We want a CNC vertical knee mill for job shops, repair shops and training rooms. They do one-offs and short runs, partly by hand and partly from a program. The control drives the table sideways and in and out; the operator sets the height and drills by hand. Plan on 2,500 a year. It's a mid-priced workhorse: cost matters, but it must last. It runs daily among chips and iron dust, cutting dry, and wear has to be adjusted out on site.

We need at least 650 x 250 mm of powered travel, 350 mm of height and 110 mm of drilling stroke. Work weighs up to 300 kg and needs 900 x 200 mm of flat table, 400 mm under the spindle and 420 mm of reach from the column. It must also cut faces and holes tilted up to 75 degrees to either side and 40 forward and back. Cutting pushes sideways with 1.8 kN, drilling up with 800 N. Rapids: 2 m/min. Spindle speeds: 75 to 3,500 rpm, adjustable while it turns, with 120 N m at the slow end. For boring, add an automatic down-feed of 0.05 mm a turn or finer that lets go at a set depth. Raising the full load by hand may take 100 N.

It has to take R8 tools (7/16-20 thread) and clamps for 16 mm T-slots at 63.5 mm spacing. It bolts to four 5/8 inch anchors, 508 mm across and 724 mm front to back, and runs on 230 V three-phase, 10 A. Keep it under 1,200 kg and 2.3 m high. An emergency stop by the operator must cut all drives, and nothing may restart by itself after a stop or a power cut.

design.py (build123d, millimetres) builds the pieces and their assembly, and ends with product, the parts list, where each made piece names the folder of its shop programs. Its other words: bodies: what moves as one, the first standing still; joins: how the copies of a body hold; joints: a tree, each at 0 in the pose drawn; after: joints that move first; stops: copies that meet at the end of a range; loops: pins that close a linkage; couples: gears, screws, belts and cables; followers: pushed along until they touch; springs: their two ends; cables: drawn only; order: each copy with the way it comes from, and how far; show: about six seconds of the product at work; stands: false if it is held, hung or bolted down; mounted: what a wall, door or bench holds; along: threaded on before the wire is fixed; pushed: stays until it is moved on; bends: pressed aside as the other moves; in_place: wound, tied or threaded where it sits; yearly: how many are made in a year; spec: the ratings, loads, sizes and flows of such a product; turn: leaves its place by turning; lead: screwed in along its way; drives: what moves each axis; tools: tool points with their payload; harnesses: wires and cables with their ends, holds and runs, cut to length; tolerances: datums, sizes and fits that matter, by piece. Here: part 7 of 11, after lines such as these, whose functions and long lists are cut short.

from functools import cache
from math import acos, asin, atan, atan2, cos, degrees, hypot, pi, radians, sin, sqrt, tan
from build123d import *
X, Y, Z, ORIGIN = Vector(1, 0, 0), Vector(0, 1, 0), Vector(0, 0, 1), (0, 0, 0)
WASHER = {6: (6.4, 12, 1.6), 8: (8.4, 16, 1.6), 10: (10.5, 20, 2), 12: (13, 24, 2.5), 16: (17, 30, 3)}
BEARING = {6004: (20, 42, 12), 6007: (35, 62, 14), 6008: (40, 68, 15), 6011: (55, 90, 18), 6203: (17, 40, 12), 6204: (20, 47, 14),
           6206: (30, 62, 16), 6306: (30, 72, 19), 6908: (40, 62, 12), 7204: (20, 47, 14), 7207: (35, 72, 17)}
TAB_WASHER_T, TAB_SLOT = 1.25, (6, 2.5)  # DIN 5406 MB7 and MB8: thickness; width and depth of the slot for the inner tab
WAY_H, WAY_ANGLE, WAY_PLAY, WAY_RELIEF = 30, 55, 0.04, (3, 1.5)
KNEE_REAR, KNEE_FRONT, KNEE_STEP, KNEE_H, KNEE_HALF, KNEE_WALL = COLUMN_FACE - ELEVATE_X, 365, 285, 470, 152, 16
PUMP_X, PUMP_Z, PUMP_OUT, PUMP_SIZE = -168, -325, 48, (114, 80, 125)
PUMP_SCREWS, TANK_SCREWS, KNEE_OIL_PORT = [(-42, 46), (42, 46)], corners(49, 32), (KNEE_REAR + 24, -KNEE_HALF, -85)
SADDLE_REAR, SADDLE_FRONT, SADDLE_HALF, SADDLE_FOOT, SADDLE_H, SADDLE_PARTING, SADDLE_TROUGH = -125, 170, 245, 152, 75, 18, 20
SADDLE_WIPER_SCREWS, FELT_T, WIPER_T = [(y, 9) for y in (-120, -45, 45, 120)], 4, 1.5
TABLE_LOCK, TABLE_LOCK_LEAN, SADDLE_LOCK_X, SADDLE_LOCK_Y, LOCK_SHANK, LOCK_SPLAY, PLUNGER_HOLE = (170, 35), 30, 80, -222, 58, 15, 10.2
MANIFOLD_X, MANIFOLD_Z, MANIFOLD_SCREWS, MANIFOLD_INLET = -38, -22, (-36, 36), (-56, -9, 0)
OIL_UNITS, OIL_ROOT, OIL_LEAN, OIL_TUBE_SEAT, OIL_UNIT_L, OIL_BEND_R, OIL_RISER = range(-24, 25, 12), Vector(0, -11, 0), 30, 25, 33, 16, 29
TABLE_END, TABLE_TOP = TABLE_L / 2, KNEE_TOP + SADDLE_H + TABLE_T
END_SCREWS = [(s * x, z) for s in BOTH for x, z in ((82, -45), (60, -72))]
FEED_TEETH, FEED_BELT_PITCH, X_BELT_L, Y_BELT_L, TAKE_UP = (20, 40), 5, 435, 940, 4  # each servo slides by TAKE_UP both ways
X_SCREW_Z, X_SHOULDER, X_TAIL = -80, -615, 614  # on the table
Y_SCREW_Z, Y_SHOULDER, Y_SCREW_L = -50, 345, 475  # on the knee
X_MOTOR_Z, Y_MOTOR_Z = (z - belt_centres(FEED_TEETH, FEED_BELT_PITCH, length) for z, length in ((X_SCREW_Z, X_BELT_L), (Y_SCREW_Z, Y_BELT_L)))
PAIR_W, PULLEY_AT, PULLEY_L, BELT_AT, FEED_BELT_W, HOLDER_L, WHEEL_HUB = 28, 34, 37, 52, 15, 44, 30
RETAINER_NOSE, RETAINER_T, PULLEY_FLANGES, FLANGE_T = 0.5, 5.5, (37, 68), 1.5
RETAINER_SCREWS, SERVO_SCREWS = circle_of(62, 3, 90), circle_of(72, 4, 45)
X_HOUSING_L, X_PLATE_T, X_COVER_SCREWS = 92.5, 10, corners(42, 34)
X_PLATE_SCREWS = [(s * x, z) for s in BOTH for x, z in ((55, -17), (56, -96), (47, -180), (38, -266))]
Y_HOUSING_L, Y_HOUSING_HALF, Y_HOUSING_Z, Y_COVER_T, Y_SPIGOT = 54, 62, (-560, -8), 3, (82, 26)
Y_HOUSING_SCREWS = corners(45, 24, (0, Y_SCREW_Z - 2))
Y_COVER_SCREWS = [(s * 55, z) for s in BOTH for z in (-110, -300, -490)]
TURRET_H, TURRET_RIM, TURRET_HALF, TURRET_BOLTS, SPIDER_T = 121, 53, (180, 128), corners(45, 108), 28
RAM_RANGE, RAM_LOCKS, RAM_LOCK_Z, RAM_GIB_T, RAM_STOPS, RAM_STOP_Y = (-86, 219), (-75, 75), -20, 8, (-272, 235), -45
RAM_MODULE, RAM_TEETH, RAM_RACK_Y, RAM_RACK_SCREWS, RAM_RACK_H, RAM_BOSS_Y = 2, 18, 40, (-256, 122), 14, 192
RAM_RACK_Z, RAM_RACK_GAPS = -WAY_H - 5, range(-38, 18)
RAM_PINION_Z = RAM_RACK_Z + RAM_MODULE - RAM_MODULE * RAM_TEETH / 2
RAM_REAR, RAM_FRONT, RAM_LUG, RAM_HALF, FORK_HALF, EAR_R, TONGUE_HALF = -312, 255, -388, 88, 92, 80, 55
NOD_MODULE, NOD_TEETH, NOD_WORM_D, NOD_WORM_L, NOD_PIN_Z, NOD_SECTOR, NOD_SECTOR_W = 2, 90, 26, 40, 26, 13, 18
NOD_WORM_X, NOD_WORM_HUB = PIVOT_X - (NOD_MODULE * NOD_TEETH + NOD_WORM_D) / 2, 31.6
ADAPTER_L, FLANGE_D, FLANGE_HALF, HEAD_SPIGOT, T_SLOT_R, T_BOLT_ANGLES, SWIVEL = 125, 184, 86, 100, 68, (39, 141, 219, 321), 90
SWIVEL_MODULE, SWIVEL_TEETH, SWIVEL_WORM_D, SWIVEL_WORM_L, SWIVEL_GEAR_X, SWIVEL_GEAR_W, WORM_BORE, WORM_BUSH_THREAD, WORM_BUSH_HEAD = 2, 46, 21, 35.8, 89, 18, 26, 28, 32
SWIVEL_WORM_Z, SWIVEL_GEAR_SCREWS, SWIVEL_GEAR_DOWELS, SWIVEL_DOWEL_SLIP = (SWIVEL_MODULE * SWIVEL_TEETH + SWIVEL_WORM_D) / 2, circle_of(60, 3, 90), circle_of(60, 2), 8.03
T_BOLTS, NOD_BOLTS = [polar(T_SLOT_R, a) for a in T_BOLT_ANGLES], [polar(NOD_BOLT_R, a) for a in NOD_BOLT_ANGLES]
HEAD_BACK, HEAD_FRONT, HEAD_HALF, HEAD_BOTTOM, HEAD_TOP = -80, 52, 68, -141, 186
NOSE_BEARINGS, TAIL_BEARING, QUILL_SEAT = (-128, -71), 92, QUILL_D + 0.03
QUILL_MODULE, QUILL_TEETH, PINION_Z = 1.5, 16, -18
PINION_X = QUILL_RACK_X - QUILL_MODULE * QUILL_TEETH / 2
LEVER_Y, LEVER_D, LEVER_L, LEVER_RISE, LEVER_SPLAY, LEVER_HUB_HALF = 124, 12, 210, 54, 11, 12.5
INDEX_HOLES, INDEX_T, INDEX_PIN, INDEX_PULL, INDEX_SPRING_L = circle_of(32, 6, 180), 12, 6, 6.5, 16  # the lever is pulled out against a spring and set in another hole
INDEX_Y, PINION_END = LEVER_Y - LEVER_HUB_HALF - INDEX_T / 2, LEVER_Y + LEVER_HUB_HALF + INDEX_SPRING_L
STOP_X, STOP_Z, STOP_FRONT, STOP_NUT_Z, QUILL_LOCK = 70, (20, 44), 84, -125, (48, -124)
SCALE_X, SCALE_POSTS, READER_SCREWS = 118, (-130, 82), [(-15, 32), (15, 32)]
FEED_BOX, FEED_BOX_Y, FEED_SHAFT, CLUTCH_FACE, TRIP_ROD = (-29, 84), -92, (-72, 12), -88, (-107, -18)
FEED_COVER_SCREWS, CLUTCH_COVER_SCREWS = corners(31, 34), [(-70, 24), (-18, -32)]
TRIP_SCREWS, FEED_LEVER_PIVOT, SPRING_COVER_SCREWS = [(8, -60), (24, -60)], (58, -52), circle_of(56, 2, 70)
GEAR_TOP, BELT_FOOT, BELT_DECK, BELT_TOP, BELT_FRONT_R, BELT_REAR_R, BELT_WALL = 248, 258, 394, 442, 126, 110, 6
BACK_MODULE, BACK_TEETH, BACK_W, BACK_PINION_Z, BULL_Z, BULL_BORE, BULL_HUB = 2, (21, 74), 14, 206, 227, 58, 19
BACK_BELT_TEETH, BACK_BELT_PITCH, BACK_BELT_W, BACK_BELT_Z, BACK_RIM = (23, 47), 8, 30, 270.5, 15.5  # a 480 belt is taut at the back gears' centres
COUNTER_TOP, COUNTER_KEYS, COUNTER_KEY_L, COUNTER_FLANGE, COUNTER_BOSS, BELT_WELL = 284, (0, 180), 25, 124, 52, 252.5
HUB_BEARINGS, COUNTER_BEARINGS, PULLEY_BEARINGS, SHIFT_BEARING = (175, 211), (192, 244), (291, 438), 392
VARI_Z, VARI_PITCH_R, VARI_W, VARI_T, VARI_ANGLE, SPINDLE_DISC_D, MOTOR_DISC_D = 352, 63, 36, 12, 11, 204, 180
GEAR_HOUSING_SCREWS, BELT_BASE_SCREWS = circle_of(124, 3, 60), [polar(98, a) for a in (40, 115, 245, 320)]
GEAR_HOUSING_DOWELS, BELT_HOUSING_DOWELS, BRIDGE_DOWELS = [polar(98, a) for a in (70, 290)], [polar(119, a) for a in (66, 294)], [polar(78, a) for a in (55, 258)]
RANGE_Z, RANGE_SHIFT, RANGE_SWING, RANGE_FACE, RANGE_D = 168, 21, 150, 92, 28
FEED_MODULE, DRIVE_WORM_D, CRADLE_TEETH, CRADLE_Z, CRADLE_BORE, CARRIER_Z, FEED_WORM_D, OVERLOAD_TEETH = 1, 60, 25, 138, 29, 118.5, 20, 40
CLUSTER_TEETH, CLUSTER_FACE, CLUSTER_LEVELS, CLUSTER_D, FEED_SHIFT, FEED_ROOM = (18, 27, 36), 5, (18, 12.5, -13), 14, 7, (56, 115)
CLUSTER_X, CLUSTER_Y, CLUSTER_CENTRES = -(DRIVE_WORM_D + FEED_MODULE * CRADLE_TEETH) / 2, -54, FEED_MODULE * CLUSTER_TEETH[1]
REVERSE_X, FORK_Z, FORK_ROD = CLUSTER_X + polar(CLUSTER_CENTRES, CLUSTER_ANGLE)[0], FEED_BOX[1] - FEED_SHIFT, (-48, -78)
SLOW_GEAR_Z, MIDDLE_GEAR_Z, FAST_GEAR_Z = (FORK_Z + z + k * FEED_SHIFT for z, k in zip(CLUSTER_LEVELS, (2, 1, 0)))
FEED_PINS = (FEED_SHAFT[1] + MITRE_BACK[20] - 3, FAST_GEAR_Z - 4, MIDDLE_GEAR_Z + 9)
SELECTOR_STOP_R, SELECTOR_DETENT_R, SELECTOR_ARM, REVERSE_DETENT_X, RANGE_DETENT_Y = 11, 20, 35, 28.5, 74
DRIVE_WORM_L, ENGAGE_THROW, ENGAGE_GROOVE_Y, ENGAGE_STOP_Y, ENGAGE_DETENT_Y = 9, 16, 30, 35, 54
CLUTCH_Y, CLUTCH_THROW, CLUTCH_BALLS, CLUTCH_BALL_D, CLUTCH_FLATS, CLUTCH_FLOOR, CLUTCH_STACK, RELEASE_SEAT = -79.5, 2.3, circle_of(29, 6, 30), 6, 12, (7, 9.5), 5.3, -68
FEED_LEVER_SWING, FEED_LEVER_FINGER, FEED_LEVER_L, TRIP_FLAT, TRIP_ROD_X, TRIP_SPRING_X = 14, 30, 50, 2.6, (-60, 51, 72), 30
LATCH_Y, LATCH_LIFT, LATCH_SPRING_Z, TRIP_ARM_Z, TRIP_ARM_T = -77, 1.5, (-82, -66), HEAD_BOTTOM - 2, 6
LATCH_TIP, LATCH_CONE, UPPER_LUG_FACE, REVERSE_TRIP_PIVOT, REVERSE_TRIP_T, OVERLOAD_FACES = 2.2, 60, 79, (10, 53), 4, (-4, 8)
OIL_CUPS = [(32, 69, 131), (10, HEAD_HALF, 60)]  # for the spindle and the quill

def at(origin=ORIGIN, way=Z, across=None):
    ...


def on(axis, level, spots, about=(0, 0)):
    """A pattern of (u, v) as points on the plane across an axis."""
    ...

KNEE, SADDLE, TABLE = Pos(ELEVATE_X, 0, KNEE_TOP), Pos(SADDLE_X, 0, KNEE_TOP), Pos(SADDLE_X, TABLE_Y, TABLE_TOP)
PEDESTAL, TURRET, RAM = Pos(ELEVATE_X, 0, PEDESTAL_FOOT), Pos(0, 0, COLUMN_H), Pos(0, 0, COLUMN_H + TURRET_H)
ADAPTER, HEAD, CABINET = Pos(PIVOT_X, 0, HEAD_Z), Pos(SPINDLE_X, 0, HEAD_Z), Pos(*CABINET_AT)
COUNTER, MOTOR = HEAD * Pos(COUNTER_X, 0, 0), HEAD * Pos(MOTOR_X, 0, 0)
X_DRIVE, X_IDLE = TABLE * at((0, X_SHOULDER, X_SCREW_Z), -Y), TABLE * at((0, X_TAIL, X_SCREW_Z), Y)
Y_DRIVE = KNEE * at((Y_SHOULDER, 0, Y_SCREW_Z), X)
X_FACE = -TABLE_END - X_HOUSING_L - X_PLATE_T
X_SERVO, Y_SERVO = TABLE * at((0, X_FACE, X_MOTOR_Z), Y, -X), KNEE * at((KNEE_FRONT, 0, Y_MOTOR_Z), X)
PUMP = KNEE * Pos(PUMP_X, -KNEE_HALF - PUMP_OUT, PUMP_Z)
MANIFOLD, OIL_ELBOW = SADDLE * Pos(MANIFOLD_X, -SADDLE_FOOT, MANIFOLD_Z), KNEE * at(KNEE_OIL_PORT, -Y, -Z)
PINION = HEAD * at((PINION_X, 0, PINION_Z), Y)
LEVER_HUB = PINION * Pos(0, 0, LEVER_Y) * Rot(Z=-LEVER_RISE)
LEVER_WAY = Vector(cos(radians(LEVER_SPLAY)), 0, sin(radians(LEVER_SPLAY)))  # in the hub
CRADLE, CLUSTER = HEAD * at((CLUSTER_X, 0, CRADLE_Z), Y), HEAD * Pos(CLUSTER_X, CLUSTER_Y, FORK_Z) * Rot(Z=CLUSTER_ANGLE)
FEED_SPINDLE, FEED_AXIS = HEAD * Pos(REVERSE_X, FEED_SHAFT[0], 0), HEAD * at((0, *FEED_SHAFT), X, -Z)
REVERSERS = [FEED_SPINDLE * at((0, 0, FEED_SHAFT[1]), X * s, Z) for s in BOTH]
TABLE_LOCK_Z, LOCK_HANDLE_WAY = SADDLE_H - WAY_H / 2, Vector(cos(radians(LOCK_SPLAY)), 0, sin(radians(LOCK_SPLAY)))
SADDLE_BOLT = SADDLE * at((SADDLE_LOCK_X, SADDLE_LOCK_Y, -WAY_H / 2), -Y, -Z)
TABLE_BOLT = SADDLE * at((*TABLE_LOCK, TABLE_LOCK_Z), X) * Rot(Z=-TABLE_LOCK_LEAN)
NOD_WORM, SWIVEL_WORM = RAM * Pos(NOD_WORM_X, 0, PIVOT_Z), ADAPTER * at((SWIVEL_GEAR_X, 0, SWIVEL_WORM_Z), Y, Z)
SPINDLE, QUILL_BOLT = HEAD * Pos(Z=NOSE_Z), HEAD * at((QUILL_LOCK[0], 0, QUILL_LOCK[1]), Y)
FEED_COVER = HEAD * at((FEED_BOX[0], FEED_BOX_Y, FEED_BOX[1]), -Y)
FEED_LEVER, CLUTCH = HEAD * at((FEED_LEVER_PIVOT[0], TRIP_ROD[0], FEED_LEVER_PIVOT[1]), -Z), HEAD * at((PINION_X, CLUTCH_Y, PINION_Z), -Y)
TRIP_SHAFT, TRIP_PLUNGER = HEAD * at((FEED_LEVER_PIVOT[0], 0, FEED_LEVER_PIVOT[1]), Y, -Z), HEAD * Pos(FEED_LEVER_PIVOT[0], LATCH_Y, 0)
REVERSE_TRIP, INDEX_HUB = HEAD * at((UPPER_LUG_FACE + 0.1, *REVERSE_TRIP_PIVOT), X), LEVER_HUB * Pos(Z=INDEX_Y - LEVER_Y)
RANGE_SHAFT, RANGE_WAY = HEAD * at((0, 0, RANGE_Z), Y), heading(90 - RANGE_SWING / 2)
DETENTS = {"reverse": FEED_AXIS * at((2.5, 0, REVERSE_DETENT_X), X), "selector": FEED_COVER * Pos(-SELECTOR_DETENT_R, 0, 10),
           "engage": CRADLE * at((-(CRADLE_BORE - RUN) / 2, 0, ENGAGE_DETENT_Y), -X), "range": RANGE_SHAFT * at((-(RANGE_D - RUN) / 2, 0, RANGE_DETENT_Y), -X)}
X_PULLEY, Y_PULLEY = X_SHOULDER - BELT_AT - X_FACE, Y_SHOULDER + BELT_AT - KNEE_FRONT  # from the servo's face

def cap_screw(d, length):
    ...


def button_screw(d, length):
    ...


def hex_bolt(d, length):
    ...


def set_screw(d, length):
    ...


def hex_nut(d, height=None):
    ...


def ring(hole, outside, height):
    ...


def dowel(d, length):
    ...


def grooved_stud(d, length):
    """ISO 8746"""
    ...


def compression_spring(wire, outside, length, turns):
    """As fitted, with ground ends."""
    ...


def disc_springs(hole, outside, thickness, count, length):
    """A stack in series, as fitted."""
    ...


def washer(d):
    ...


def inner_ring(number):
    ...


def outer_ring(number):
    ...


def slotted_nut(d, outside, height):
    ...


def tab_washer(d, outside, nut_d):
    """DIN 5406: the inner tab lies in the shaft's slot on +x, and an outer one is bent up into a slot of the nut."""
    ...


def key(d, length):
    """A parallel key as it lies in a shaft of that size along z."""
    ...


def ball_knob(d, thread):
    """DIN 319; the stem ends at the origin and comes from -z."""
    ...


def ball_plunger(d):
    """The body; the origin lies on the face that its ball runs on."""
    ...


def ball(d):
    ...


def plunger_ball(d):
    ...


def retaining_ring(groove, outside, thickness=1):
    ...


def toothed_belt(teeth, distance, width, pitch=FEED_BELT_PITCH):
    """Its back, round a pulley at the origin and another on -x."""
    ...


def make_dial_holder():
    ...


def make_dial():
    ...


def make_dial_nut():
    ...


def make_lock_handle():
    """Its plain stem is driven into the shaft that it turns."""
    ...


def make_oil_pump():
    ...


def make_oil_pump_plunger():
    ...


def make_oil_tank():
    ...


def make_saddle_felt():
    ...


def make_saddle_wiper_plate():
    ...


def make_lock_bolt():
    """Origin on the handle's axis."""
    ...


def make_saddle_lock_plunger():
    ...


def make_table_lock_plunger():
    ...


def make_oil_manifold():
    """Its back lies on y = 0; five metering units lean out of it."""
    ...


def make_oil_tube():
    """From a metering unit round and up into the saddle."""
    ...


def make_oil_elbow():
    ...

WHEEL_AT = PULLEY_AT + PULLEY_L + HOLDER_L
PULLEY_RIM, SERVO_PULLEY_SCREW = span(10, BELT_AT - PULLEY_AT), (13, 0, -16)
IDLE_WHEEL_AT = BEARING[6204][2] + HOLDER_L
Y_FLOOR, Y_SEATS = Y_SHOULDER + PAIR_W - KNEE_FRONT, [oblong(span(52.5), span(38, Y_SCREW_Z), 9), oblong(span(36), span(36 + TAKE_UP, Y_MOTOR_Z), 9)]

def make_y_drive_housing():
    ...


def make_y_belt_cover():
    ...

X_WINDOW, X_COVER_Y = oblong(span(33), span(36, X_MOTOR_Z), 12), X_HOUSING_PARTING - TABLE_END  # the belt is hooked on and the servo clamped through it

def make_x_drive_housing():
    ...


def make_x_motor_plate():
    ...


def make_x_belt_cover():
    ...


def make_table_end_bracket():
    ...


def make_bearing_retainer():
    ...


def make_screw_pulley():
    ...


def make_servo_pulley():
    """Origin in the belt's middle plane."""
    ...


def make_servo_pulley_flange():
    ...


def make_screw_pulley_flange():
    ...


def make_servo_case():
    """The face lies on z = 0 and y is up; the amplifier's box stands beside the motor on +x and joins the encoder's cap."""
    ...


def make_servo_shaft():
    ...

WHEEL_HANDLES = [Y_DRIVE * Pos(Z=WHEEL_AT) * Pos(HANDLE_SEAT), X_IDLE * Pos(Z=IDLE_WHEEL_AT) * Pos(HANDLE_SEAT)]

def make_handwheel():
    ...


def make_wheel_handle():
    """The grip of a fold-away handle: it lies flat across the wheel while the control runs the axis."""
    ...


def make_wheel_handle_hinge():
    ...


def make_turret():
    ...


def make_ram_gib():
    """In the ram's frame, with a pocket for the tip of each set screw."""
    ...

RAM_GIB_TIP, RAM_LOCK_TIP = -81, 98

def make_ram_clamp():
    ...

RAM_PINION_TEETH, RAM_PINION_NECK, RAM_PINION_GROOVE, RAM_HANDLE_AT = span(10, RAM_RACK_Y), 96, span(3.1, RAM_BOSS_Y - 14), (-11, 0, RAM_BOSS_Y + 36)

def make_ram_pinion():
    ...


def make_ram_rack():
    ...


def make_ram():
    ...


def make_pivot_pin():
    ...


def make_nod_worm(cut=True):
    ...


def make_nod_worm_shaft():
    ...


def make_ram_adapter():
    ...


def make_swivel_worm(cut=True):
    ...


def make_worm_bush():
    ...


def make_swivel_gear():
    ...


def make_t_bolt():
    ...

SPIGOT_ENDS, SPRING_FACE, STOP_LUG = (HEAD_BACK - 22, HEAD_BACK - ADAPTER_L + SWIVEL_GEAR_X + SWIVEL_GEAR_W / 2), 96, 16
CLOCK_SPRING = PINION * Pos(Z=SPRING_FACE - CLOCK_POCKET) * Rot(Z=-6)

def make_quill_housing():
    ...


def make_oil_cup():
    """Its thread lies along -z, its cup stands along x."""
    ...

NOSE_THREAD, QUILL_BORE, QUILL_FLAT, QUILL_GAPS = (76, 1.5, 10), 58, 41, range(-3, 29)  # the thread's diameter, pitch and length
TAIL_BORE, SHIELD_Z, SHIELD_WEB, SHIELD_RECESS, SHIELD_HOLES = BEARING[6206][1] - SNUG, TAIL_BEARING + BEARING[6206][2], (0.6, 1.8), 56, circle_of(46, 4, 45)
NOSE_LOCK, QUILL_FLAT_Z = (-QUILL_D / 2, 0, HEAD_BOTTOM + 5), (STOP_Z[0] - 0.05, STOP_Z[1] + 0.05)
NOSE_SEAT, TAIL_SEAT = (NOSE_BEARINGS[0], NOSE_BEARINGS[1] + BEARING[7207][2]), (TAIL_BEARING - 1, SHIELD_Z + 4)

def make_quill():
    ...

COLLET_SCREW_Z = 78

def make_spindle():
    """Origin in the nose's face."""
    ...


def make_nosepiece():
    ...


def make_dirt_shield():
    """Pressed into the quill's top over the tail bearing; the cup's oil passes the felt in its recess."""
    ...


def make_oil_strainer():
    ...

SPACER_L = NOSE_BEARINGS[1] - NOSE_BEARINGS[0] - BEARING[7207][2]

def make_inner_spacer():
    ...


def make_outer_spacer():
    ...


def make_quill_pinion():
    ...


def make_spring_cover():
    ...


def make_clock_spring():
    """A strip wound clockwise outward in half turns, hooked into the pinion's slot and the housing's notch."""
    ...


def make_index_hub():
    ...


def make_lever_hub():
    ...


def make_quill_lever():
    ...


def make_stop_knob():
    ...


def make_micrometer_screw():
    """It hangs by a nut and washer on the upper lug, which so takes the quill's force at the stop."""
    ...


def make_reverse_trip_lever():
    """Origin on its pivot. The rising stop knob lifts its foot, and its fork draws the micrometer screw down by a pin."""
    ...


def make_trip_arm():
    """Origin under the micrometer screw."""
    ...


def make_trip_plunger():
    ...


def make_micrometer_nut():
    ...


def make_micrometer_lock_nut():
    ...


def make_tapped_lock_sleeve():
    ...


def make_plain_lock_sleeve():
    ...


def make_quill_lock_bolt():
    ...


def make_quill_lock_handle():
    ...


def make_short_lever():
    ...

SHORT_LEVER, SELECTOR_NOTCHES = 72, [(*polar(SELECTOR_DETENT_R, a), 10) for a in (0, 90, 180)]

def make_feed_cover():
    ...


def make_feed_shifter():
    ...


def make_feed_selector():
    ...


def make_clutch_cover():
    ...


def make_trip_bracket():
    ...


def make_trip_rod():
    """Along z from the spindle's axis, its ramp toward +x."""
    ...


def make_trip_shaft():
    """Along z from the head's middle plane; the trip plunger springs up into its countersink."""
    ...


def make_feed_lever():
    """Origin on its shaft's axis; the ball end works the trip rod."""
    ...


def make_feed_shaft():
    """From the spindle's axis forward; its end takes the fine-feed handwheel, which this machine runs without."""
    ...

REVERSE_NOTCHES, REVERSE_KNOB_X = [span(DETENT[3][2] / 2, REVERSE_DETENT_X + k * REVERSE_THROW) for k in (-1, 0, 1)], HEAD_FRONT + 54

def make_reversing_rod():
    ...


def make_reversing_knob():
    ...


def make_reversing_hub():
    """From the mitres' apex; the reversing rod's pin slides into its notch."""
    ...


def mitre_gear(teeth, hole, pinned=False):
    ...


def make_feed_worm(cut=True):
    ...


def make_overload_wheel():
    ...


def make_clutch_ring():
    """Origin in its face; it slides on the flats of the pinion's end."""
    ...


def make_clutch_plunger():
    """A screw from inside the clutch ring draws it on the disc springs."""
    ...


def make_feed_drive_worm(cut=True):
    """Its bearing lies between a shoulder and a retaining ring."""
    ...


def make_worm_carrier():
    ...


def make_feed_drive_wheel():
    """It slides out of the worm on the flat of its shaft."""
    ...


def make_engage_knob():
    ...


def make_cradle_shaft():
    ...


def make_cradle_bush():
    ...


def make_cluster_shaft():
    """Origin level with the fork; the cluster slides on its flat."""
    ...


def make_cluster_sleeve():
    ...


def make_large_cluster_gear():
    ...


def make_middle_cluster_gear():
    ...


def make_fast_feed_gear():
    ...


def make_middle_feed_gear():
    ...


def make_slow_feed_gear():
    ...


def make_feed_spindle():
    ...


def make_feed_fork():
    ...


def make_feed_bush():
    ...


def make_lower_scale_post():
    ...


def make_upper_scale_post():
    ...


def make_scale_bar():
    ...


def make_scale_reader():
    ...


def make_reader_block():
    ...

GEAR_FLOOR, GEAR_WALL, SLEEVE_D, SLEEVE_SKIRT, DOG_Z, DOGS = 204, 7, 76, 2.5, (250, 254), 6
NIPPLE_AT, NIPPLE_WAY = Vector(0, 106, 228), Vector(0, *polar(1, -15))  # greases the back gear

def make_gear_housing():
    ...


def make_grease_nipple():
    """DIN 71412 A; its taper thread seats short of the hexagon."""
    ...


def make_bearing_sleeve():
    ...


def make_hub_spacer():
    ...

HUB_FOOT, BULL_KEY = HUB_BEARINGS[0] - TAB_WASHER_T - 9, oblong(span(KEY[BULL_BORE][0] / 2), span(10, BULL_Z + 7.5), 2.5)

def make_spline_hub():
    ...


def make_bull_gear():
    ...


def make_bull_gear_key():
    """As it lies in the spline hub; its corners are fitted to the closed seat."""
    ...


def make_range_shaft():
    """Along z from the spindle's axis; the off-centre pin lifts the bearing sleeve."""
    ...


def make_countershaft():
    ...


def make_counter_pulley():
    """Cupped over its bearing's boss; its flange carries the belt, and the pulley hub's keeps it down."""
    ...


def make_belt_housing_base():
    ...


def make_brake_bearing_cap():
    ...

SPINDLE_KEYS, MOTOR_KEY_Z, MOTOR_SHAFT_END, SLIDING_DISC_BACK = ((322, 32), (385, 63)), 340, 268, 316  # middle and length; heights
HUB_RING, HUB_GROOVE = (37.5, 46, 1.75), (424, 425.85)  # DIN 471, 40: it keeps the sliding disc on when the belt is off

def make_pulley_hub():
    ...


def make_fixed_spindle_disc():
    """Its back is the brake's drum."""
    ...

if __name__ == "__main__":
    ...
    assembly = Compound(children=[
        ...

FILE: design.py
        SADDLE * at((SADDLE_FRONT, 0, 0), X, Y) * make_saddle_felt(),  # Saddle felt-1
        SADDLE * at((SADDLE_FRONT + FELT_T, 0, 0), X) * make_saddle_wiper_plate(),  # Saddle wiper plate-1
        *[SADDLE * at(s, X) * button_screw(5, 16) for s in on(X, SADDLE_FRONT + FELT_T + WIPER_T, SADDLE_WIPER_SCREWS)],  # Button screw M5x16
        SADDLE * at((SADDLE_REAR - FELT_T, 0, 0), X) * make_saddle_felt(),  # Saddle felt-2
        SADDLE * at((SADDLE_REAR - FELT_T, 0, 0), -X, -Y) * make_saddle_wiper_plate(),  # Saddle wiper plate-2

        *[SADDLE * at(s, -X) * button_screw(5, 16) for s in on(X, SADDLE_REAR - FELT_T - WIPER_T, SADDLE_WIPER_SCREWS)],  # Button screw M5x16
        SADDLE * at((SADDLE_LOCK_X, SADDLE_LOCK_Y + LOCK_SHANK, -WAY_H / 2), Y, Z) * make_saddle_lock_plunger(),  # Saddle lock plunger-1
        SADDLE_BOLT * make_lock_bolt(),  # Lock bolt-1
        SADDLE_BOLT * at(ORIGIN, LOCK_HANDLE_WAY) * make_lock_handle(),  # Lock handle-2
        SADDLE * at((TABLE_LOCK[0] - LOCK_SHANK, TABLE_LOCK[1], TABLE_LOCK_Z), -X, -Z) * make_table_lock_plunger(),  # Table lock plunger-1
        TABLE_BOLT * make_lock_bolt(),  # Lock bolt-2
        TABLE_BOLT * at(ORIGIN, LOCK_HANDLE_WAY) * make_lock_handle(),  # Lock handle-3
        # Feed drives
        KNEE * Pos(X=KNEE_FRONT) * make_y_drive_housing(),  # Y drive housing-1
        *[KNEE * at(s, X) * cap_screw(8, 25) for s in on(X, Y_SHOULDER + PAIR_W, Y_HOUSING_SCREWS)],  # Cap screw M8x25
        Y_DRIVE * inner_ring(7204),  # Bearing 7204 inner ring-1
        Y_DRIVE * outer_ring(7204),  # Bearing 7204 outer ring-1
        Y_DRIVE * Pos(Z=PAIR_W / 2) * inner_ring(7204),  # Bearing 7204 inner ring-2
        Y_DRIVE * Pos(Z=PAIR_W / 2) * outer_ring(7204),  # Bearing 7204 outer ring-2
        Y_DRIVE * Pos(Z=PAIR_W) * make_bearing_retainer(),  # Bearing retainer-1
        *[Y_DRIVE * at(s, Z) * cap_screw(5, 16) for s in on(Z, PAIR_W + RETAINER_T, RETAINER_SCREWS)],  # Cap screw M5x16
        Y_DRIVE * Pos(Z=PAIR_W) * slotted_nut(20, 32, 6),  # Locknut KM4-1
        Y_DRIVE * Pos(Z=BELT_AT) * key(17, 20),  # Key 5x5x20-3
        Y_DRIVE * Pos(Z=PULLEY_AT) * make_screw_pulley(),  # Screw pulley-1
        Y_DRIVE * Pos(Z=PULLEY_AT + PULLEY_RIM[1]) * make_screw_pulley_flange(),  # Screw pulley flange-1
        Y_SERVO * make_servo_case(),  # Y servo case-1
        Y_SERVO * make_servo_shaft(),  # Y servo shaft-1
        Y_SERVO * Pos(Z=Y_PULLEY) * make_servo_pulley(),  # Servo pulley-1
        Y_SERVO * Pos(Z=Y_PULLEY + 10) * make_servo_pulley_flange(),  # Servo pulley flange-1
        Y_SERVO * at((12, 0, Y_PULLEY - 16), X) * set_screw(5, 6),  # Set screw M5x6-1
        *[Y_SERVO * at(s, Z) * washer(6) for s in on(Z, Y_FLOOR, SERVO_SCREWS)],  # Washer M6
        *[Y_SERVO * at(s, Z) * cap_screw(6, 20) for s in on(Z, Y_FLOOR + WASHER[6][2], SERVO_SCREWS)],  # Cap screw M6x20
        Y_DRIVE * Pos(Z=BELT_AT) * Rot(Z=90) * toothed_belt(FEED_TEETH[::-1], Y_SCREW_Z - Y_MOTOR_Z, FEED_BELT_W),  # Y belt-1
        KNEE * at((KNEE_FRONT + Y_HOUSING_L, 0, 0), X) * make_y_belt_cover(),  # Y belt cover-1
        *[KNEE * at(s, X) * button_screw(4, 12) for s in on(X, KNEE_FRONT + Y_HOUSING_L + Y_COVER_T, Y_COVER_SCREWS)],  # Button screw M4x12
        Y_DRIVE * Pos(Z=PULLEY_AT + PULLEY_L) * make_dial_holder(),  # Dial holder-2
        Y_DRIVE * Pos(Z=PULLEY_AT + PULLEY_L + 8) * make_dial(),  # Dial-2
        Y_DRIVE * Pos(Z=PULLEY_AT + PULLEY_L + 26) * make_dial_nut(),  # Dial nut-2
        Y_DRIVE * Pos(Z=WHEEL_AT + WHEEL_HUB / 2) * key(17, 20),  # Key 5x5x20-4
        Y_DRIVE * Pos(Z=WHEEL_AT) * make_handwheel(),  # Handwheel-1
        Y_DRIVE * Pos(Z=WHEEL_AT + WHEEL_HUB) * washer(12),  # Washer M12-1
        Y_DRIVE * Pos(Z=WHEEL_AT + WHEEL_HUB + 2.5) * hex_nut(12),  # Nut M12-1
        TABLE * Pos(Y=-TABLE_END) * make_x_drive_housing(),  # X drive housing-1
        *[TABLE * at(s, -Y) * cap_screw(8, 30) for s in on(Y, -TABLE_END - 15, END_SCREWS)],  # Cap screw M8x30
        X_DRIVE * inner_ring(7204),  # Bearing 7204 inner ring-3
        X_DRIVE * outer_ring(7204),  # Bearing 7204 outer ring-3
        X_DRIVE * Pos(Z=PAIR_W / 2) * inner_ring(7204),  # Bearing 7204 inner ring-4
        X_DRIVE * Pos(Z=PAIR_W / 2) * outer_ring(7204),  # Bearing 7204 outer ring-4
        X_DRIVE * Pos(Z=PAIR_W) * make_bearing_retainer(),  # Bearing retainer-2
        *[X_DRIVE * at(s, Z) * cap_screw(5, 16) for s in on(Z, PAIR_W + RETAINER_T, RETAINER_SCREWS)],  # Cap screw M5x16
        X_DRIVE * Pos(Z=PAIR_W) * slotted_nut(20, 32, 6),  # Locknut KM4-2
        X_DRIVE * Pos(Z=BELT_AT) * key(17, 20),  # Key 5x5x20-5
        X_DRIVE * Pos(Z=PULLEY_AT) * make_screw_pulley(),  # Screw pulley-2
        X_DRIVE * Pos(Z=PULLEY_AT + PULLEY_RIM[1]) * make_screw_pulley_flange(),  # Screw pulley flange-2
        X_DRIVE * Pos(Z=PULLEY_AT + PULLEY_L) * washer(12),  # Washer M12-2
        X_DRIVE * Pos(Z=PULLEY_AT + PULLEY_L + 2.5) * hex_nut(12),  # Nut M12-2
        X_SERVO * make_servo_case(),  # X servo case-1
        X_SERVO * make_servo_shaft(),  # X servo shaft-1
        X_SERVO * Pos(Z=X_PULLEY) * make_servo_pulley(),  # Servo pulley-2
        X_SERVO * Pos(Z=X_PULLEY + 10) * make_servo_pulley_flange(),  # Servo pulley flange-2
        X_SERVO * at((12, 0, X_PULLEY - 16), X) * set_screw(5, 6),  # Set screw M5x6-2
        TABLE * at((0, X_FACE + X_PLATE_T, 0), -Y) * make_x_motor_plate(),  # X motor plate-1
        *[X_SERVO * at(s, Z) * washer(6) for s in on(Z, X_PLATE_T, SERVO_SCREWS)],  # Washer M6
        *[X_SERVO * at(s, Z) * cap_screw(6, 20) for s in on(Z, X_PLATE_T + WASHER[6][2], SERVO_SCREWS)],  # Cap screw M6x20
        X_DRIVE * Pos(Z=BELT_AT) * Rot(Z=90) * toothed_belt(FEED_TEETH[::-1], X_SCREW_Z - X_MOTOR_Z, FEED_BELT_W),  # X belt-1
        *[TABLE * at(s, -Y) * cap_screw(5, 16) for s in on(Y, X_FACE + 5, X_PLATE_SCREWS)],  # Cap screw M5x16
        TABLE * at((0, X_COVER_Y, X_MOTOR_Z), Y) * make_x_belt_cover(),  # X belt cover-1
        TABLE * Pos(Y=TABLE_END) * make_table_end_bracket(),  # Table end bracket-1
        *[TABLE * at(s, Y) * cap_screw(8, 30) for s in on(Y, TABLE_END + 15, END_SCREWS)],  # Cap screw M8x30
        X_IDLE * inner_ring(6204),  # Bearing 6204 inner ring-2
        X_IDLE * outer_ring(6204),  # Bearing 6204 outer ring-2
        X_IDLE * Pos(Z=BEARING[6204][2]) * make_dial_holder(),  # Dial holder-3
        X_IDLE * Pos(Z=BEARING[6204][2] + 8) * make_dial(),  # Dial-3
        X_IDLE * Pos(Z=BEARING[6204][2] + 26) * make_dial_nut(),  # Dial nut-3
        X_IDLE * Pos(Z=IDLE_WHEEL_AT + WHEEL_HUB / 2) * key(17, 20),  # Key 5x5x20-6
        X_IDLE * Pos(Z=IDLE_WHEEL_AT) * make_handwheel(),  # Handwheel-2
        X_IDLE * Pos(Z=IDLE_WHEEL_AT + WHEEL_HUB) * washer(12),  # Washer M12-3
        X_IDLE * Pos(Z=IDLE_WHEEL_AT + WHEEL_HUB + 2.5) * hex_nut(12),  # Nut M12-3
        *[s * make_wheel_handle_hinge() for s in WHEEL_HANDLES],  # Wheel handle hinge
        *[s * make_wheel_handle() for s in WHEEL_HANDLES],  # Wheel handle
        # Way oil
        PUMP * make_oil_pump(),  # Oil pump-1
        PUMP * make_oil_pump_plunger(),  # Oil pump plunger-1
        PUMP * make_oil_tank(),  # Oil tank-1
        *[PUMP * at(s, Z) * cap_screw(4, 16) for s in on(Z, 8, TANK_SCREWS)],  # Cap screw M4x16
        *[PUMP * at(s, -Y) * cap_screw(6, 20) for s in on(Y, PUMP_OUT - 10, PUMP_SCREWS)],  # Cap screw M6x20
        OIL_ELBOW * make_oil_elbow(),  # Oil elbow-1
        MANIFOLD * make_oil_manifold(),  # Oil manifold-1
        *[MANIFOLD * Pos(X=x) * make_oil_tube() for x in OIL_UNITS],  # Oil tube
        *[MANIFOLD * at((x, -18, 0), -Y) * cap_screw(5, 30) for x in MANIFOLD_SCREWS],  # Cap screw M5x30
        # Turret and ram
        TURRET * make_turret(),  # Turret-1
        *[TURRET * at(s, Z) * cap_screw(12, 160) for s in on(Z, TURRET_H - 13, TURRET_BOLTS)],  # Cap screw M12x160
        RAM * make_ram(),  # Ram-1
        RAM * Pos(0, RAM_RACK_Y, RAM_RACK_Z) * make_ram_rack(),  # Ram rack-1
        *[RAM * at((x, RAM_RACK_Y, RAM_RACK_Z + 7), -Z) * cap_screw(6, 16) for x in RAM_RACK_SCREWS],  # Cap screw M6x16
        RAM * make_ram_gib(),  # Ram gib-1
        *[RAM * at((x, RAM_GIB_TIP - 45, RAM_LOCK_Z), -Y) * set_screw(12, 45) for x in RAM_LOCKS],  # Set screw M12x45
        *[RAM * at((x, RAM_LOCK_TIP, RAM_LOCK_Z), -Y, -Z) * make_ram_clamp() for x in RAM_LOCKS],  # Ram clamp
        *[RAM * at((x, RAM_LOCK_TIP + 40, RAM_LOCK_Z), Y) * hex_bolt(12, 40) for x in RAM_LOCKS],  # Hex bolt M12x40
        *[RAM * at((x, RAM_STOP_Y, -WAY_H), -Z) * cap_screw(8, 16) for x in RAM_STOPS],  # Cap screw M8x16
        RAM * at((0, 0, RAM_PINION_Z), Y, Z) * make_ram_pinion(),  # Ram pinion-1
        RAM * Pos(0, RAM_BOSS_Y - 14, RAM_PINION_Z + 30) * set_screw(6, 12),  # Set screw M6x12-1
        RAM * at((0, RAM_HANDLE_AT[2], RAM_PINION_Z), -Z) * make_lock_handle(),  # Lock handle-4
        NOD_WORM * make_nod_worm(),  # Nod worm-1
        *[NOD_WORM * Pos(Z=z) * ring(14.1, 26, 2) for z in (-NOD_WORM_L / 2 - 2, NOD_WORM_HUB)],  # Thrust washer
        NOD_WORM * make_nod_worm_shaft(),  # Nod worm shaft-1
        NOD_WORM * at((-10, 0, NOD_PIN_Z), X) * dowel(4, 20),  # Dowel 4x20-1
        ADAPTER * make_ram_adapter(),  # Ram adapter-1
        ADAPTER * at((0, -FORK_HALF, 0), Y) * make_pivot_pin(),  # Pivot pin-1
        *[ADAPTER * at(s, Y) * washer(12) for s in on(Y, FORK_HALF, NOD_BOLTS)],  # Washer M12
        *[ADAPTER * at(s, Y) * hex_bolt(12, 170) for s in on(Y, FORK_HALF + 2.5, NOD_BOLTS)],  # Hex bolt M12x170
        ADAPTER * Rot(X=T_BOLT_ANGLES[0]) * at((ADAPTER_L - 10, T_SLOT_R, 0), X) * make_t_bolt(),  # T bolt-1
        ADAPTER * Rot(X=T_BOLT_ANGLES[1]) * at((ADAPTER_L - 10, T_SLOT_R, 0), X) * make_t_bolt(),  # T bolt-2
        ADAPTER * Rot(X=T_BOLT_ANGLES[2]) * at((ADAPTER_L - 10, T_SLOT_R, 0), X) * make_t_bolt(),  # T bolt-3
        ADAPTER * Rot(X=T_BOLT_ANGLES[3]) * at((ADAPTER_L - 10, T_SLOT_R, 0), X) * make_t_bolt(),  # T bolt-4
        # Lower head
        HEAD * make_quill_housing(),  # Quill housing-1
        ADAPTER * at((SWIVEL_GEAR_X, 0, 0), X) * make_swivel_gear(),  # Swivel gear-1
        *[ADAPTER * at(s, -X) * cap_screw(6, 20) for s in on(X, SWIVEL_GEAR_X + 1, SWIVEL_GEAR_SCREWS)],  # Cap screw M6x20
        *[HEAD * at(s, X) * dowel(8, 30) for s in on(X, SPIGOT_ENDS[1] - 14, SWIVEL_GEAR_DOWELS)],  # Dowel 8x30
        QUILL_BOLT * Rot(X=180) * make_tapped_lock_sleeve(),  # Tapped lock sleeve-1
        QUILL_BOLT * make_plain_lock_sleeve(),  # Plain lock sleeve-1
        HEAD * make_quill(),  # Quill-1
        SPINDLE * make_spindle(),  # Spindle-1
        SPINDLE * at((16.8, 0, COLLET_SCREW_Z), X) * set_screw(4, 6),  # Set screw M4x6-1
        HEAD * Pos(Z=NOSE_BEARINGS[0]) * inner_ring(7207),  # Bearing 7207 inner ring-1
        HEAD * Pos(Z=NOSE_BEARINGS[0]) * outer_ring(7207),  # Bearing 7207 outer ring-1
        HEAD * Pos(Z=NOSE_BEARINGS[1] - SPACER_L) * make_inner_spacer(),  # Inner spacer-1
        HEAD * Pos(Z=NOSE_BEARINGS[1] - SPACER_L) * make_outer_spacer(),  # Outer spacer-1
        HEAD * Pos(Z=NOSE_BEARINGS[1]) * inner_ring(7207),  # Bearing 7207 inner ring-2
        HEAD * Pos(Z=NOSE_BEARINGS[1]) * outer_ring(7207),  # Bearing 7207 outer ring-2
        HEAD * Pos(Z=NOSE_SEAT[1]) * tab_washer(35, 57, 52),  # Tab washer MB7-1
        HEAD * Pos(Z=NOSE_SEAT[1] + TAB_WASHER_T) * slotted_nut(35, 52, 8),  # Locknut KM7-1
        HEAD * Pos(Z=HEAD_BOTTOM) * make_nosepiece(),  # Nosepiece-1
        HEAD * Pos(Z=TAIL_BEARING) * inner_ring(6206),  # Bearing 6206 inner ring-1
        HEAD * Pos(Z=TAIL_BEARING) * outer_ring(6206),  # Bearing 6206 outer ring-1
        HEAD * Pos(Z=SHIELD_Z) * make_dirt_shield(),  # Dirt shield-1
        HEAD * Pos(Z=SHIELD_Z + SHIELD_WEB[1]) * make_oil_strainer(),  # Oil strainer-1
        HEAD * at((-NOSE_THREAD[0] / 2 - 4, *NOSE_LOCK[1:]), -X) * set_screw(4, 4),  # Set screw M4x4-1
        HEAD * make_stop_knob(),  # Stop knob-1
        HEAD * at((55, 0, sum(STOP_Z) / 2), X) * cap_screw(6, 25),  # Cap screw M6x25-1
        HEAD * Pos(STOP_X, 0, STOP_NUT_Z) * make_micrometer_lock_nut(),  # Micrometer lock nut-1
        HEAD * Pos(STOP_X, 0, STOP_NUT_Z + 6) * make_micrometer_nut(),  # Micrometer nut-1
        HEAD * Pos(X=STOP_X) * make_micrometer_screw(),  # Micrometer screw-1
        HEAD * Pos(STOP_X, 0, STOP_Z[1] + STOP_LUG) * washer(8),  # Washer M8-1
        HEAD * Pos(STOP_X, 0, STOP_Z[1] + STOP_LUG + WASHER[8][2]) * hex_nut(8),  # Lock nut M8-1
        HEAD * at((STOP_X - 4, 0, REVERSE_TRIP_PIVOT[1]), X) * dowel(4, 20),  # Dowel 4x20-3
        REVERSE_TRIP * make_reverse_trip_lever(),  # Reverse trip lever-1
        REVERSE_TRIP * Pos(Z=REVERSE_TRIP_T + 0.2) * grooved_stud(4, 16),  # Grooved stud 4x16-1
        QUILL_BOLT * make_quill_lock_bolt(),  # Quill lock bolt-1
        QUILL_BOLT * at((0, 0, 62), Y) * make_quill_lock_handle(),  # Quill lock handle-1
        PINION * make_quill_pinion(),  # Quill pinion-1
        CLOCK_SPRING * make_clock_spring(),  # Clock spring-1
        PINION * Pos(Z=96) * make_spring_cover(),  # Spring cover-1
        *[HEAD * at(s, Y) * button_screw(4, 10) for s in on(Y, 99, SPRING_COVER_SCREWS, (PINION_X, PINION_Z))],  # Button screw M4x10
        INDEX_HUB * make_index_hub(),  # Index hub-1
        LEVER_HUB * make_lever_hub(),  # Lever hub-1
        INDEX_HUB * at((0, -20, 0), Y) * dowel(5, 40),  # Dowel 5x40-1
        LEVER_HUB * Pos(*INDEX_HOLES[0], -LEVER_HUB_HALF - INDEX_PIN) * dowel(6, 16),  # Dowel 6x16-1
        LEVER_HUB * Pos(Z=LEVER_HUB_HALF) * compression_spring(1.4, 20, INDEX_SPRING_L, 3.5),  # Index spring-1
        PINION * Pos(Z=PINION_END) * ring(8.4, 24, 2),  # Wide washer M8-3
        PINION * Pos(Z=PINION_END + 2) * button_screw(8, 16),  # Button screw M8x16-3
        LEVER_HUB * at(ORIGIN, LEVER_WAY) * make_quill_lever(),  # Quill lever-1
        LEVER_HUB * at(LEVER_WAY * LEVER_L, LEVER_WAY) * ball_knob(25, 8),  # Ball knob 25-1
        # Power quill feed
        HEAD * Pos(Z=CARRIER_Z) * make_worm_carrier(),  # Worm carrier-1
        HEAD * Pos(Z=CARRIER_Z) * inner_ring(6908),  # Bearing 6908 inner ring-1
        HEAD * Pos(Z=CARRIER_Z) * outer_ring(6908),  # Bearing 6908 outer ring-1
        HEAD * Pos(Z=CRADLE_Z) * Rot(Z=180) * make_feed_drive_worm(),  # Feed drive worm-1
        HEAD * Pos(Z=CARRIER_Z - HUB_RING[2]) * retaining_ring(*HUB_RING),  # Retaining ring 40-2
        CLUSTER * make_cluster_sleeve(),  # Cluster sleeve-1
        CLUSTER * Pos(Z=CLUSTER_LEVELS[1]) * make_middle_cluster_gear(),  # Middle cluster gear-1
        HEAD * Pos(Z=FORK_Z) * make_feed_fork(),  # Feed fork-1
        CLUSTER * Pos(Z=CLUSTER_LEVELS[2]) * make_large_cluster_gear(),  # Large cluster gear-1
        HEAD * Pos(*FORK_ROD, FEED_BOX[1] - 20) * dowel(6, 60),  # Dowel 6x60-1
        CLUSTER * make_cluster_shaft(),  # Cluster shaft-1
        HEAD * at((CLUSTER_X, CLUSTER_Y, CRADLE_Z), -Z) * Rot(Z=180 / 16) * mitre_gear(16, 8),  # Mitre gear 16-1
        CRADLE * make_cradle_shaft(),  # Cradle shaft-1
        CRADLE * make_feed_drive_wheel(),  # Feed drive wheel-1
        CRADLE * Pos(Z=CLUSTER_Y) * mitre_gear(16, 8),  # Mitre gear 16-2
        CRADLE * make_cradle_bush(),  # Cradle bush-1
        CRADLE * make_engage_knob(),  # Engage knob-1
        CRADLE * at((12.7, 0, ENGAGE_GROOVE_Y), X) * set_screw(5, 5),  # Set screw M5x5-1
        CRADLE * at((-32.2, 0, ENGAGE_STOP_Y), -X) * set_screw(6, 20),  # Set screw M6x20-1
        *[DETENTS[name] * ball_plunger(8) for name in ("selector", "engage", "range")],  # Ball plunger M8
        *[DETENTS[name] * plunger_ball(8) for name in ("selector", "engage", "range")],  # Plunger ball M8
        DETENTS["reverse"] * ball_plunger(3),  # Ball plunger M3-1
        DETENTS["reverse"] * plunger_ball(3),  # Plunger ball M3-1
        *[HEAD * at(s, Y, Z) * make_oil_cup() for s in OIL_CUPS],  # Oil cup
        FEED_SPINDLE * Pos(Z=MIDDLE_GEAR_Z) * make_middle_feed_gear(),  # Middle feed gear-1
        FEED_SPINDLE * Pos(Z=SLOW_GEAR_Z) * make_slow_feed_gear(),  # Slow feed gear-1
        FEED_SPINDLE * Pos(Z=FAST_GEAR_Z) * make_fast_feed_gear(),  # Fast feed gear-1
        FEED_SPINDLE * Pos(Z=FEED_SHAFT[1]) * mitre_gear(20, 8, True),  # Mitre gear 20-1
        FEED_SPINDLE * make_feed_spindle(),  # Feed spindle-1
        *[FEED_SPINDLE * at((0, -7, z), Y) * dowel(3, 14) for z in FEED_PINS],  # Dowel 3x14
        REVERSERS[0] * make_reversing_hub(),  # Reversing hub-1
        REVERSERS[0] * Rot(Z=180 / 20) * mitre_gear(20, 12),  # Reversing mitre-1
        REVERSERS[1] * make_reversing_hub(),  # Reversing hub-2
        REVERSERS[1] * Rot(Z=180 / 20) * mitre_gear(20, 12),  # Reversing mitre-2
        FEED_AXIS * Pos(Z=PINION_X) * make_feed_worm(),  # Feed worm-1
        FEED_AXIS * make_feed_shaft(),  # Feed shaft-1
        FEED_AXIS * at((0, -8, PINION_X), Y) * dowel(3, 16),  # Dowel 3x16-1
        FEED_AXIS * make_reversing_rod(),  # Reversing rod-1
        FEED_AXIS * Pos(Z=REVERSE_KNOB_X) * make_reversing_knob(),  # Reversing knob-1
        FEED_AXIS * at((0, -6, REVERSE_X), Y) * dowel(3, 12),  # Dowel 3x12-1
        PINION * Pos(Z=FEED_SHAFT[0]) * make_overload_wheel(),  # Overload wheel-1
        PINION * Pos(Z=FEED_SHAFT[0] - 5.05) * retaining_ring(15.2, 19.6),  # Retaining ring 16-1
        PINION * Pos(Z=CLUTCH_Y - CLUTCH_FLOOR[0]) * compression_spring(0.8, 7.8, RELEASE_SEAT - CLUTCH_Y + CLUTCH_FLOOR[0], 7),  # Release spring-1
        CLUTCH * make_clutch_ring(),  # Clutch ring-1
        *[CLUTCH * Pos(*s, 0.5) * ball(CLUTCH_BALL_D) for s in CLUTCH_BALLS[1::2]],  # Clutch ball
        CLUTCH * Pos(Z=CLUTCH_FLOOR[1]) * disc_springs(8.2, 20, 0.7, 5, CLUTCH_STACK),  # Overload springs-1
        CLUTCH * make_clutch_plunger(),  # Clutch plunger-1
        CLUTCH * at((0, 0, CLUTCH_FLOOR[0]), -Z) * button_screw(3, 10),  # Button screw M3x10-1
        FEED_COVER * make_feed_cover(),  # Feed cover-1
        FEED_COVER * Pos(SELECTOR_STOP_R, 0, -4) * dowel(3, 10),  # Dowel 3x10-1
        FEED_COVER * make_feed_shifter(),  # Feed shifter-1
        FEED_COVER * make_feed_selector(),  # Feed selector-1
        FEED_COVER * at((0, -10, 17), Y) * dowel(3, 20),  # Dowel 3x20-1
        FEED_COVER * at((10 - SELECTOR_ARM, 0, 17), -X) * dowel(8, 35),  # Stud M8x25-1
        FEED_COVER * at((-25 - SELECTOR_ARM, 0, 17), -X) * ball_knob(25, 8),  # Ball knob 25-2
        *[FEED_COVER * at(s, Z) * button_screw(4, 16) for s in on(Z, 6, FEED_COVER_SCREWS)],  # Button screw M4x16
        HEAD * at((HEAD_FRONT, *FEED_SHAFT), X) * make_feed_bush(),  # Feed bush-1
        HEAD * Pos(Y=CLUTCH_FACE) * make_clutch_cover(),  # Clutch cover-1
        *[HEAD * at(s, -Y) * button_screw(4, 10) for s in on(Y, CLUTCH_FACE - 3, CLUTCH_COVER_SCREWS)],  # Button screw M4x10
        HEAD * make_trip_bracket(),  # Trip bracket-1
        *[HEAD * at(s, -Y) * button_screw(5, 16) for s in on(Y, -HEAD_HALF - 6, TRIP_SCREWS)],  # Button screw M5x16
        HEAD * at((TRIP_SPRING_X, *TRIP_ROD), X) * compression_spring(1.2, 12.5, TRIP_ROD_X[1] - TRIP_SPRING_X, 8),  # Trip spring-1
        HEAD * at((0, *TRIP_ROD), X) * make_trip_rod(),  # Trip rod-1
        TRIP_SHAFT * make_trip_shaft(),  # Trip shaft-1
        TRIP_SHAFT * Pos(Z=0.05 - HEAD_HALF) * retaining_ring(15.2, 19.6),  # Retaining ring 16-2
        FEED_LEVER * make_feed_lever(),  # Feed lever-1
        FEED_LEVER * Pos(Z=FEED_LEVER_L) * ball_knob(20, 8),  # Ball knob 20-1
        TRIP_PLUNGER * Pos(Z=LATCH_SPRING_Z[0]) * compression_spring(1.6, 9.6, LATCH_SPRING_Z[1] - LATCH_SPRING_Z[0], 7),  # Latch spring-1
        TRIP_PLUNGER * make_trip_plunger(),  # Trip plunger-1
        *[TRIP_PLUNGER * at((0, 0, z), way) * hex_nut(6) for z, way in ((TRIP_ARM_Z, Z), (TRIP_ARM_Z - TRIP_ARM_T, -Z))],  # Nut M6
        HEAD * Pos(STOP_X, 0, TRIP_ARM_Z - TRIP_ARM_T) * make_trip_arm(),  # Trip arm-1
        HEAD * at((STOP_X, 0, TRIP_ARM_Z - TRIP_ARM_T), -Z) * button_screw(6, 16),  # Button screw M6x16-1
        SWIVEL_WORM * make_swivel_worm(),  # Swivel worm-1
        SWIVEL_WORM * Pos(Z=18) * make_worm_bush(),  # Worm bush-1

        *[HEAD * at(s, X) * washer(12) for s in on(X, HEAD_FRONT, T_BOLTS)],  # Washer M12
        *[HEAD * at(s, X) * hex_nut(12) for s in on(X, HEAD_FRONT + 2.5, T_BOLTS)],  # Nut M12
        HEAD * make_reader_block(),  # Reader block-1
        HEAD * at((STOP_FRONT + 4, 0, SCALE_POSTS[0]), X) * make_lower_scale_post(),  # Lower scale post-1
        HEAD * at((HEAD_FRONT, 0, SCALE_POSTS[1]), X) * make_upper_scale_post(),  # Upper scale post-1
        HEAD * Pos(X=SCALE_X) * make_scale_bar(),  # Scale bar-1
        HEAD * Pos(X=SCALE_X) * make_scale_reader(),  # Scale reader-1
        HEAD * at((SCALE_X + 4, 0, SCALE_POSTS[0]), X) * button_screw(5, 40),  # Button screw M5x40-1
        HEAD * at((SCALE_X + 4, 0, SCALE_POSTS[1]), X) * cap_screw(5, 75),  # Cap screw M5x75-1
        *[HEAD * at(s, X) * cap_screw(4, 50) for s in on(X, SCALE_X + 6, READER_SCREWS)],  # Cap screw M4x50
        # Upper head
        HEAD * make_gear_housing(),  # Gear housing-1
        HEAD * at(NIPPLE_AT, NIPPLE_WAY) * make_grease_nipple(),  # Grease nipple-1
        *[HEAD * at(s, Z) * cap_screw(10, 25) for s in on(Z, GEAR_FLOOR - 10, GEAR_HOUSING_SCREWS)],  # Cap screw M10x25
        HEAD * make_spline_hub(),  # Spline hub-1
        HEAD * make_bull_gear_key(),  # Key 16x10x20-1
        HEAD * Pos(Z=BULL_Z) * make_bull_gear(),  # Bull gear-1
        HEAD * make_bearing_sleeve(),  # Bearing sleeve-1
        HEAD * Pos(Z=HUB_BEARINGS[0]) * inner_ring(6908),  # Bearing 6908 inner ring-2
        HEAD * Pos(Z=HUB_BEARINGS[0]) * outer_ring(6908),  # Bearing 6908 outer ring-2
        HEAD * Pos(Z=HUB_BEARINGS[0] + BEARING[6908][2]) * make_hub_spacer(),  # Hub spacer-1
        HEAD * Pos(Z=HUB_BEARINGS[1]) * inner_ring(6908),  # Bearing 6908 inner ring-3
        HEAD * Pos(Z=HUB_BEARINGS[1]) * outer_ring(6908),  # Bearing 6908 outer ring-3
        HEAD * at((0, 0, HUB_BEARINGS[0]), -Z) * tab_washer(40, 62, 58),  # Tab washer MB8-1
        HEAD * Pos(Z=HUB_FOOT) * slotted_nut(40, 58, 9),  # Locknut KM8-1
        COUNTER * make_countershaft(),  # Countershaft-1
        COUNTER * Pos(Z=COUNTER_BEARINGS[0]) * inner_ring(6203),  # Bearing 6203 inner ring-1
        COUNTER * Pos(Z=COUNTER_BEARINGS[0]) * outer_ring(6203),  # Bearing 6203 outer ring-1
        COUNTER * Pos(Z=COUNTER_BEARINGS[1]) * inner_ring(6203),  # Bearing 6203 inner ring-2
        COUNTER * Pos(Z=COUNTER_BEARINGS[1]) * outer_ring(6203),  # Bearing 6203 outer ring-2
        RANGE_SHAFT * make_range_shaft(),  # Range shaft-1
        HEAD * at((0, RANGE_FACE - 8, RANGE_Z - RANGE_D / 2 - 3.8), -Z) * set_screw(6, 6),  # Set screw M6x6-2
        RANGE_SHAFT * at((0, 0, RANGE_FACE + 12), RANGE_WAY) * make_short_lever(),  # Short lever-1
        RANGE_SHAFT * at((0, 0, RANGE_FACE + 12), RANGE_WAY) * Pos(Z=SHORT_LEVER) * ball_knob(25, 8),  # Ball knob 25-3
        HEAD * make_belt_housing_base(),  # Belt housing base-1
        *[HEAD * Pos(s) * dowel(6, 16) for s in on(Z, GEAR_TOP - 8, GEAR_HOUSING_DOWELS) + on(Z, BELT_FOOT - 8, BELT_HOUSING_DOWELS + BRIDGE_DOWELS)],  # Dowel 6x16
        *[HEAD * at(s, Z) * cap_screw(6, 16) for s in on(Z, BELT_FOOT - 6, BELT_BASE_SCREWS)],  # Cap screw M6x16
        *[COUNTER * Rot(Z=a) * Pos(Z=BACK_BELT_Z) * key(17, COUNTER_KEY_L) for a in COUNTER_KEYS],  # Key 5x5x25
        COUNTER * Pos(Z=BACK_BELT_Z) * make_counter_pulley(),  # Counter pulley-1
        COUNTER * Pos(Z=COUNTER_TOP) * ring(8.4, 24, 2),  # Wide washer M8-2
        COUNTER * Pos(Z=COUNTER_TOP + 2) * button_screw(8, 16),  # Button screw M8x16-2
        HEAD * make_pulley_hub(),  # Pulley hub-1
        HEAD * make_brake_bearing_cap(),  # Brake bearing cap-1
        HEAD * Pos(Z=PULLEY_BEARINGS[0]) * inner_ring(6008),  # Bearing 6008 inner ring-1
        HEAD * Pos(Z=PULLEY_BEARINGS[0]) * outer_ring(6008),  # Bearing 6008 outer ring-1
        HEAD * Pos(Z=SPINDLE_KEYS[0][0]) * key(40, 32),  # Key 12x6x32-1
        HEAD * at((0, 0, VARI_Z), -Z) * make_fixed_spindle_disc(),  # Fixed spindle disc-1
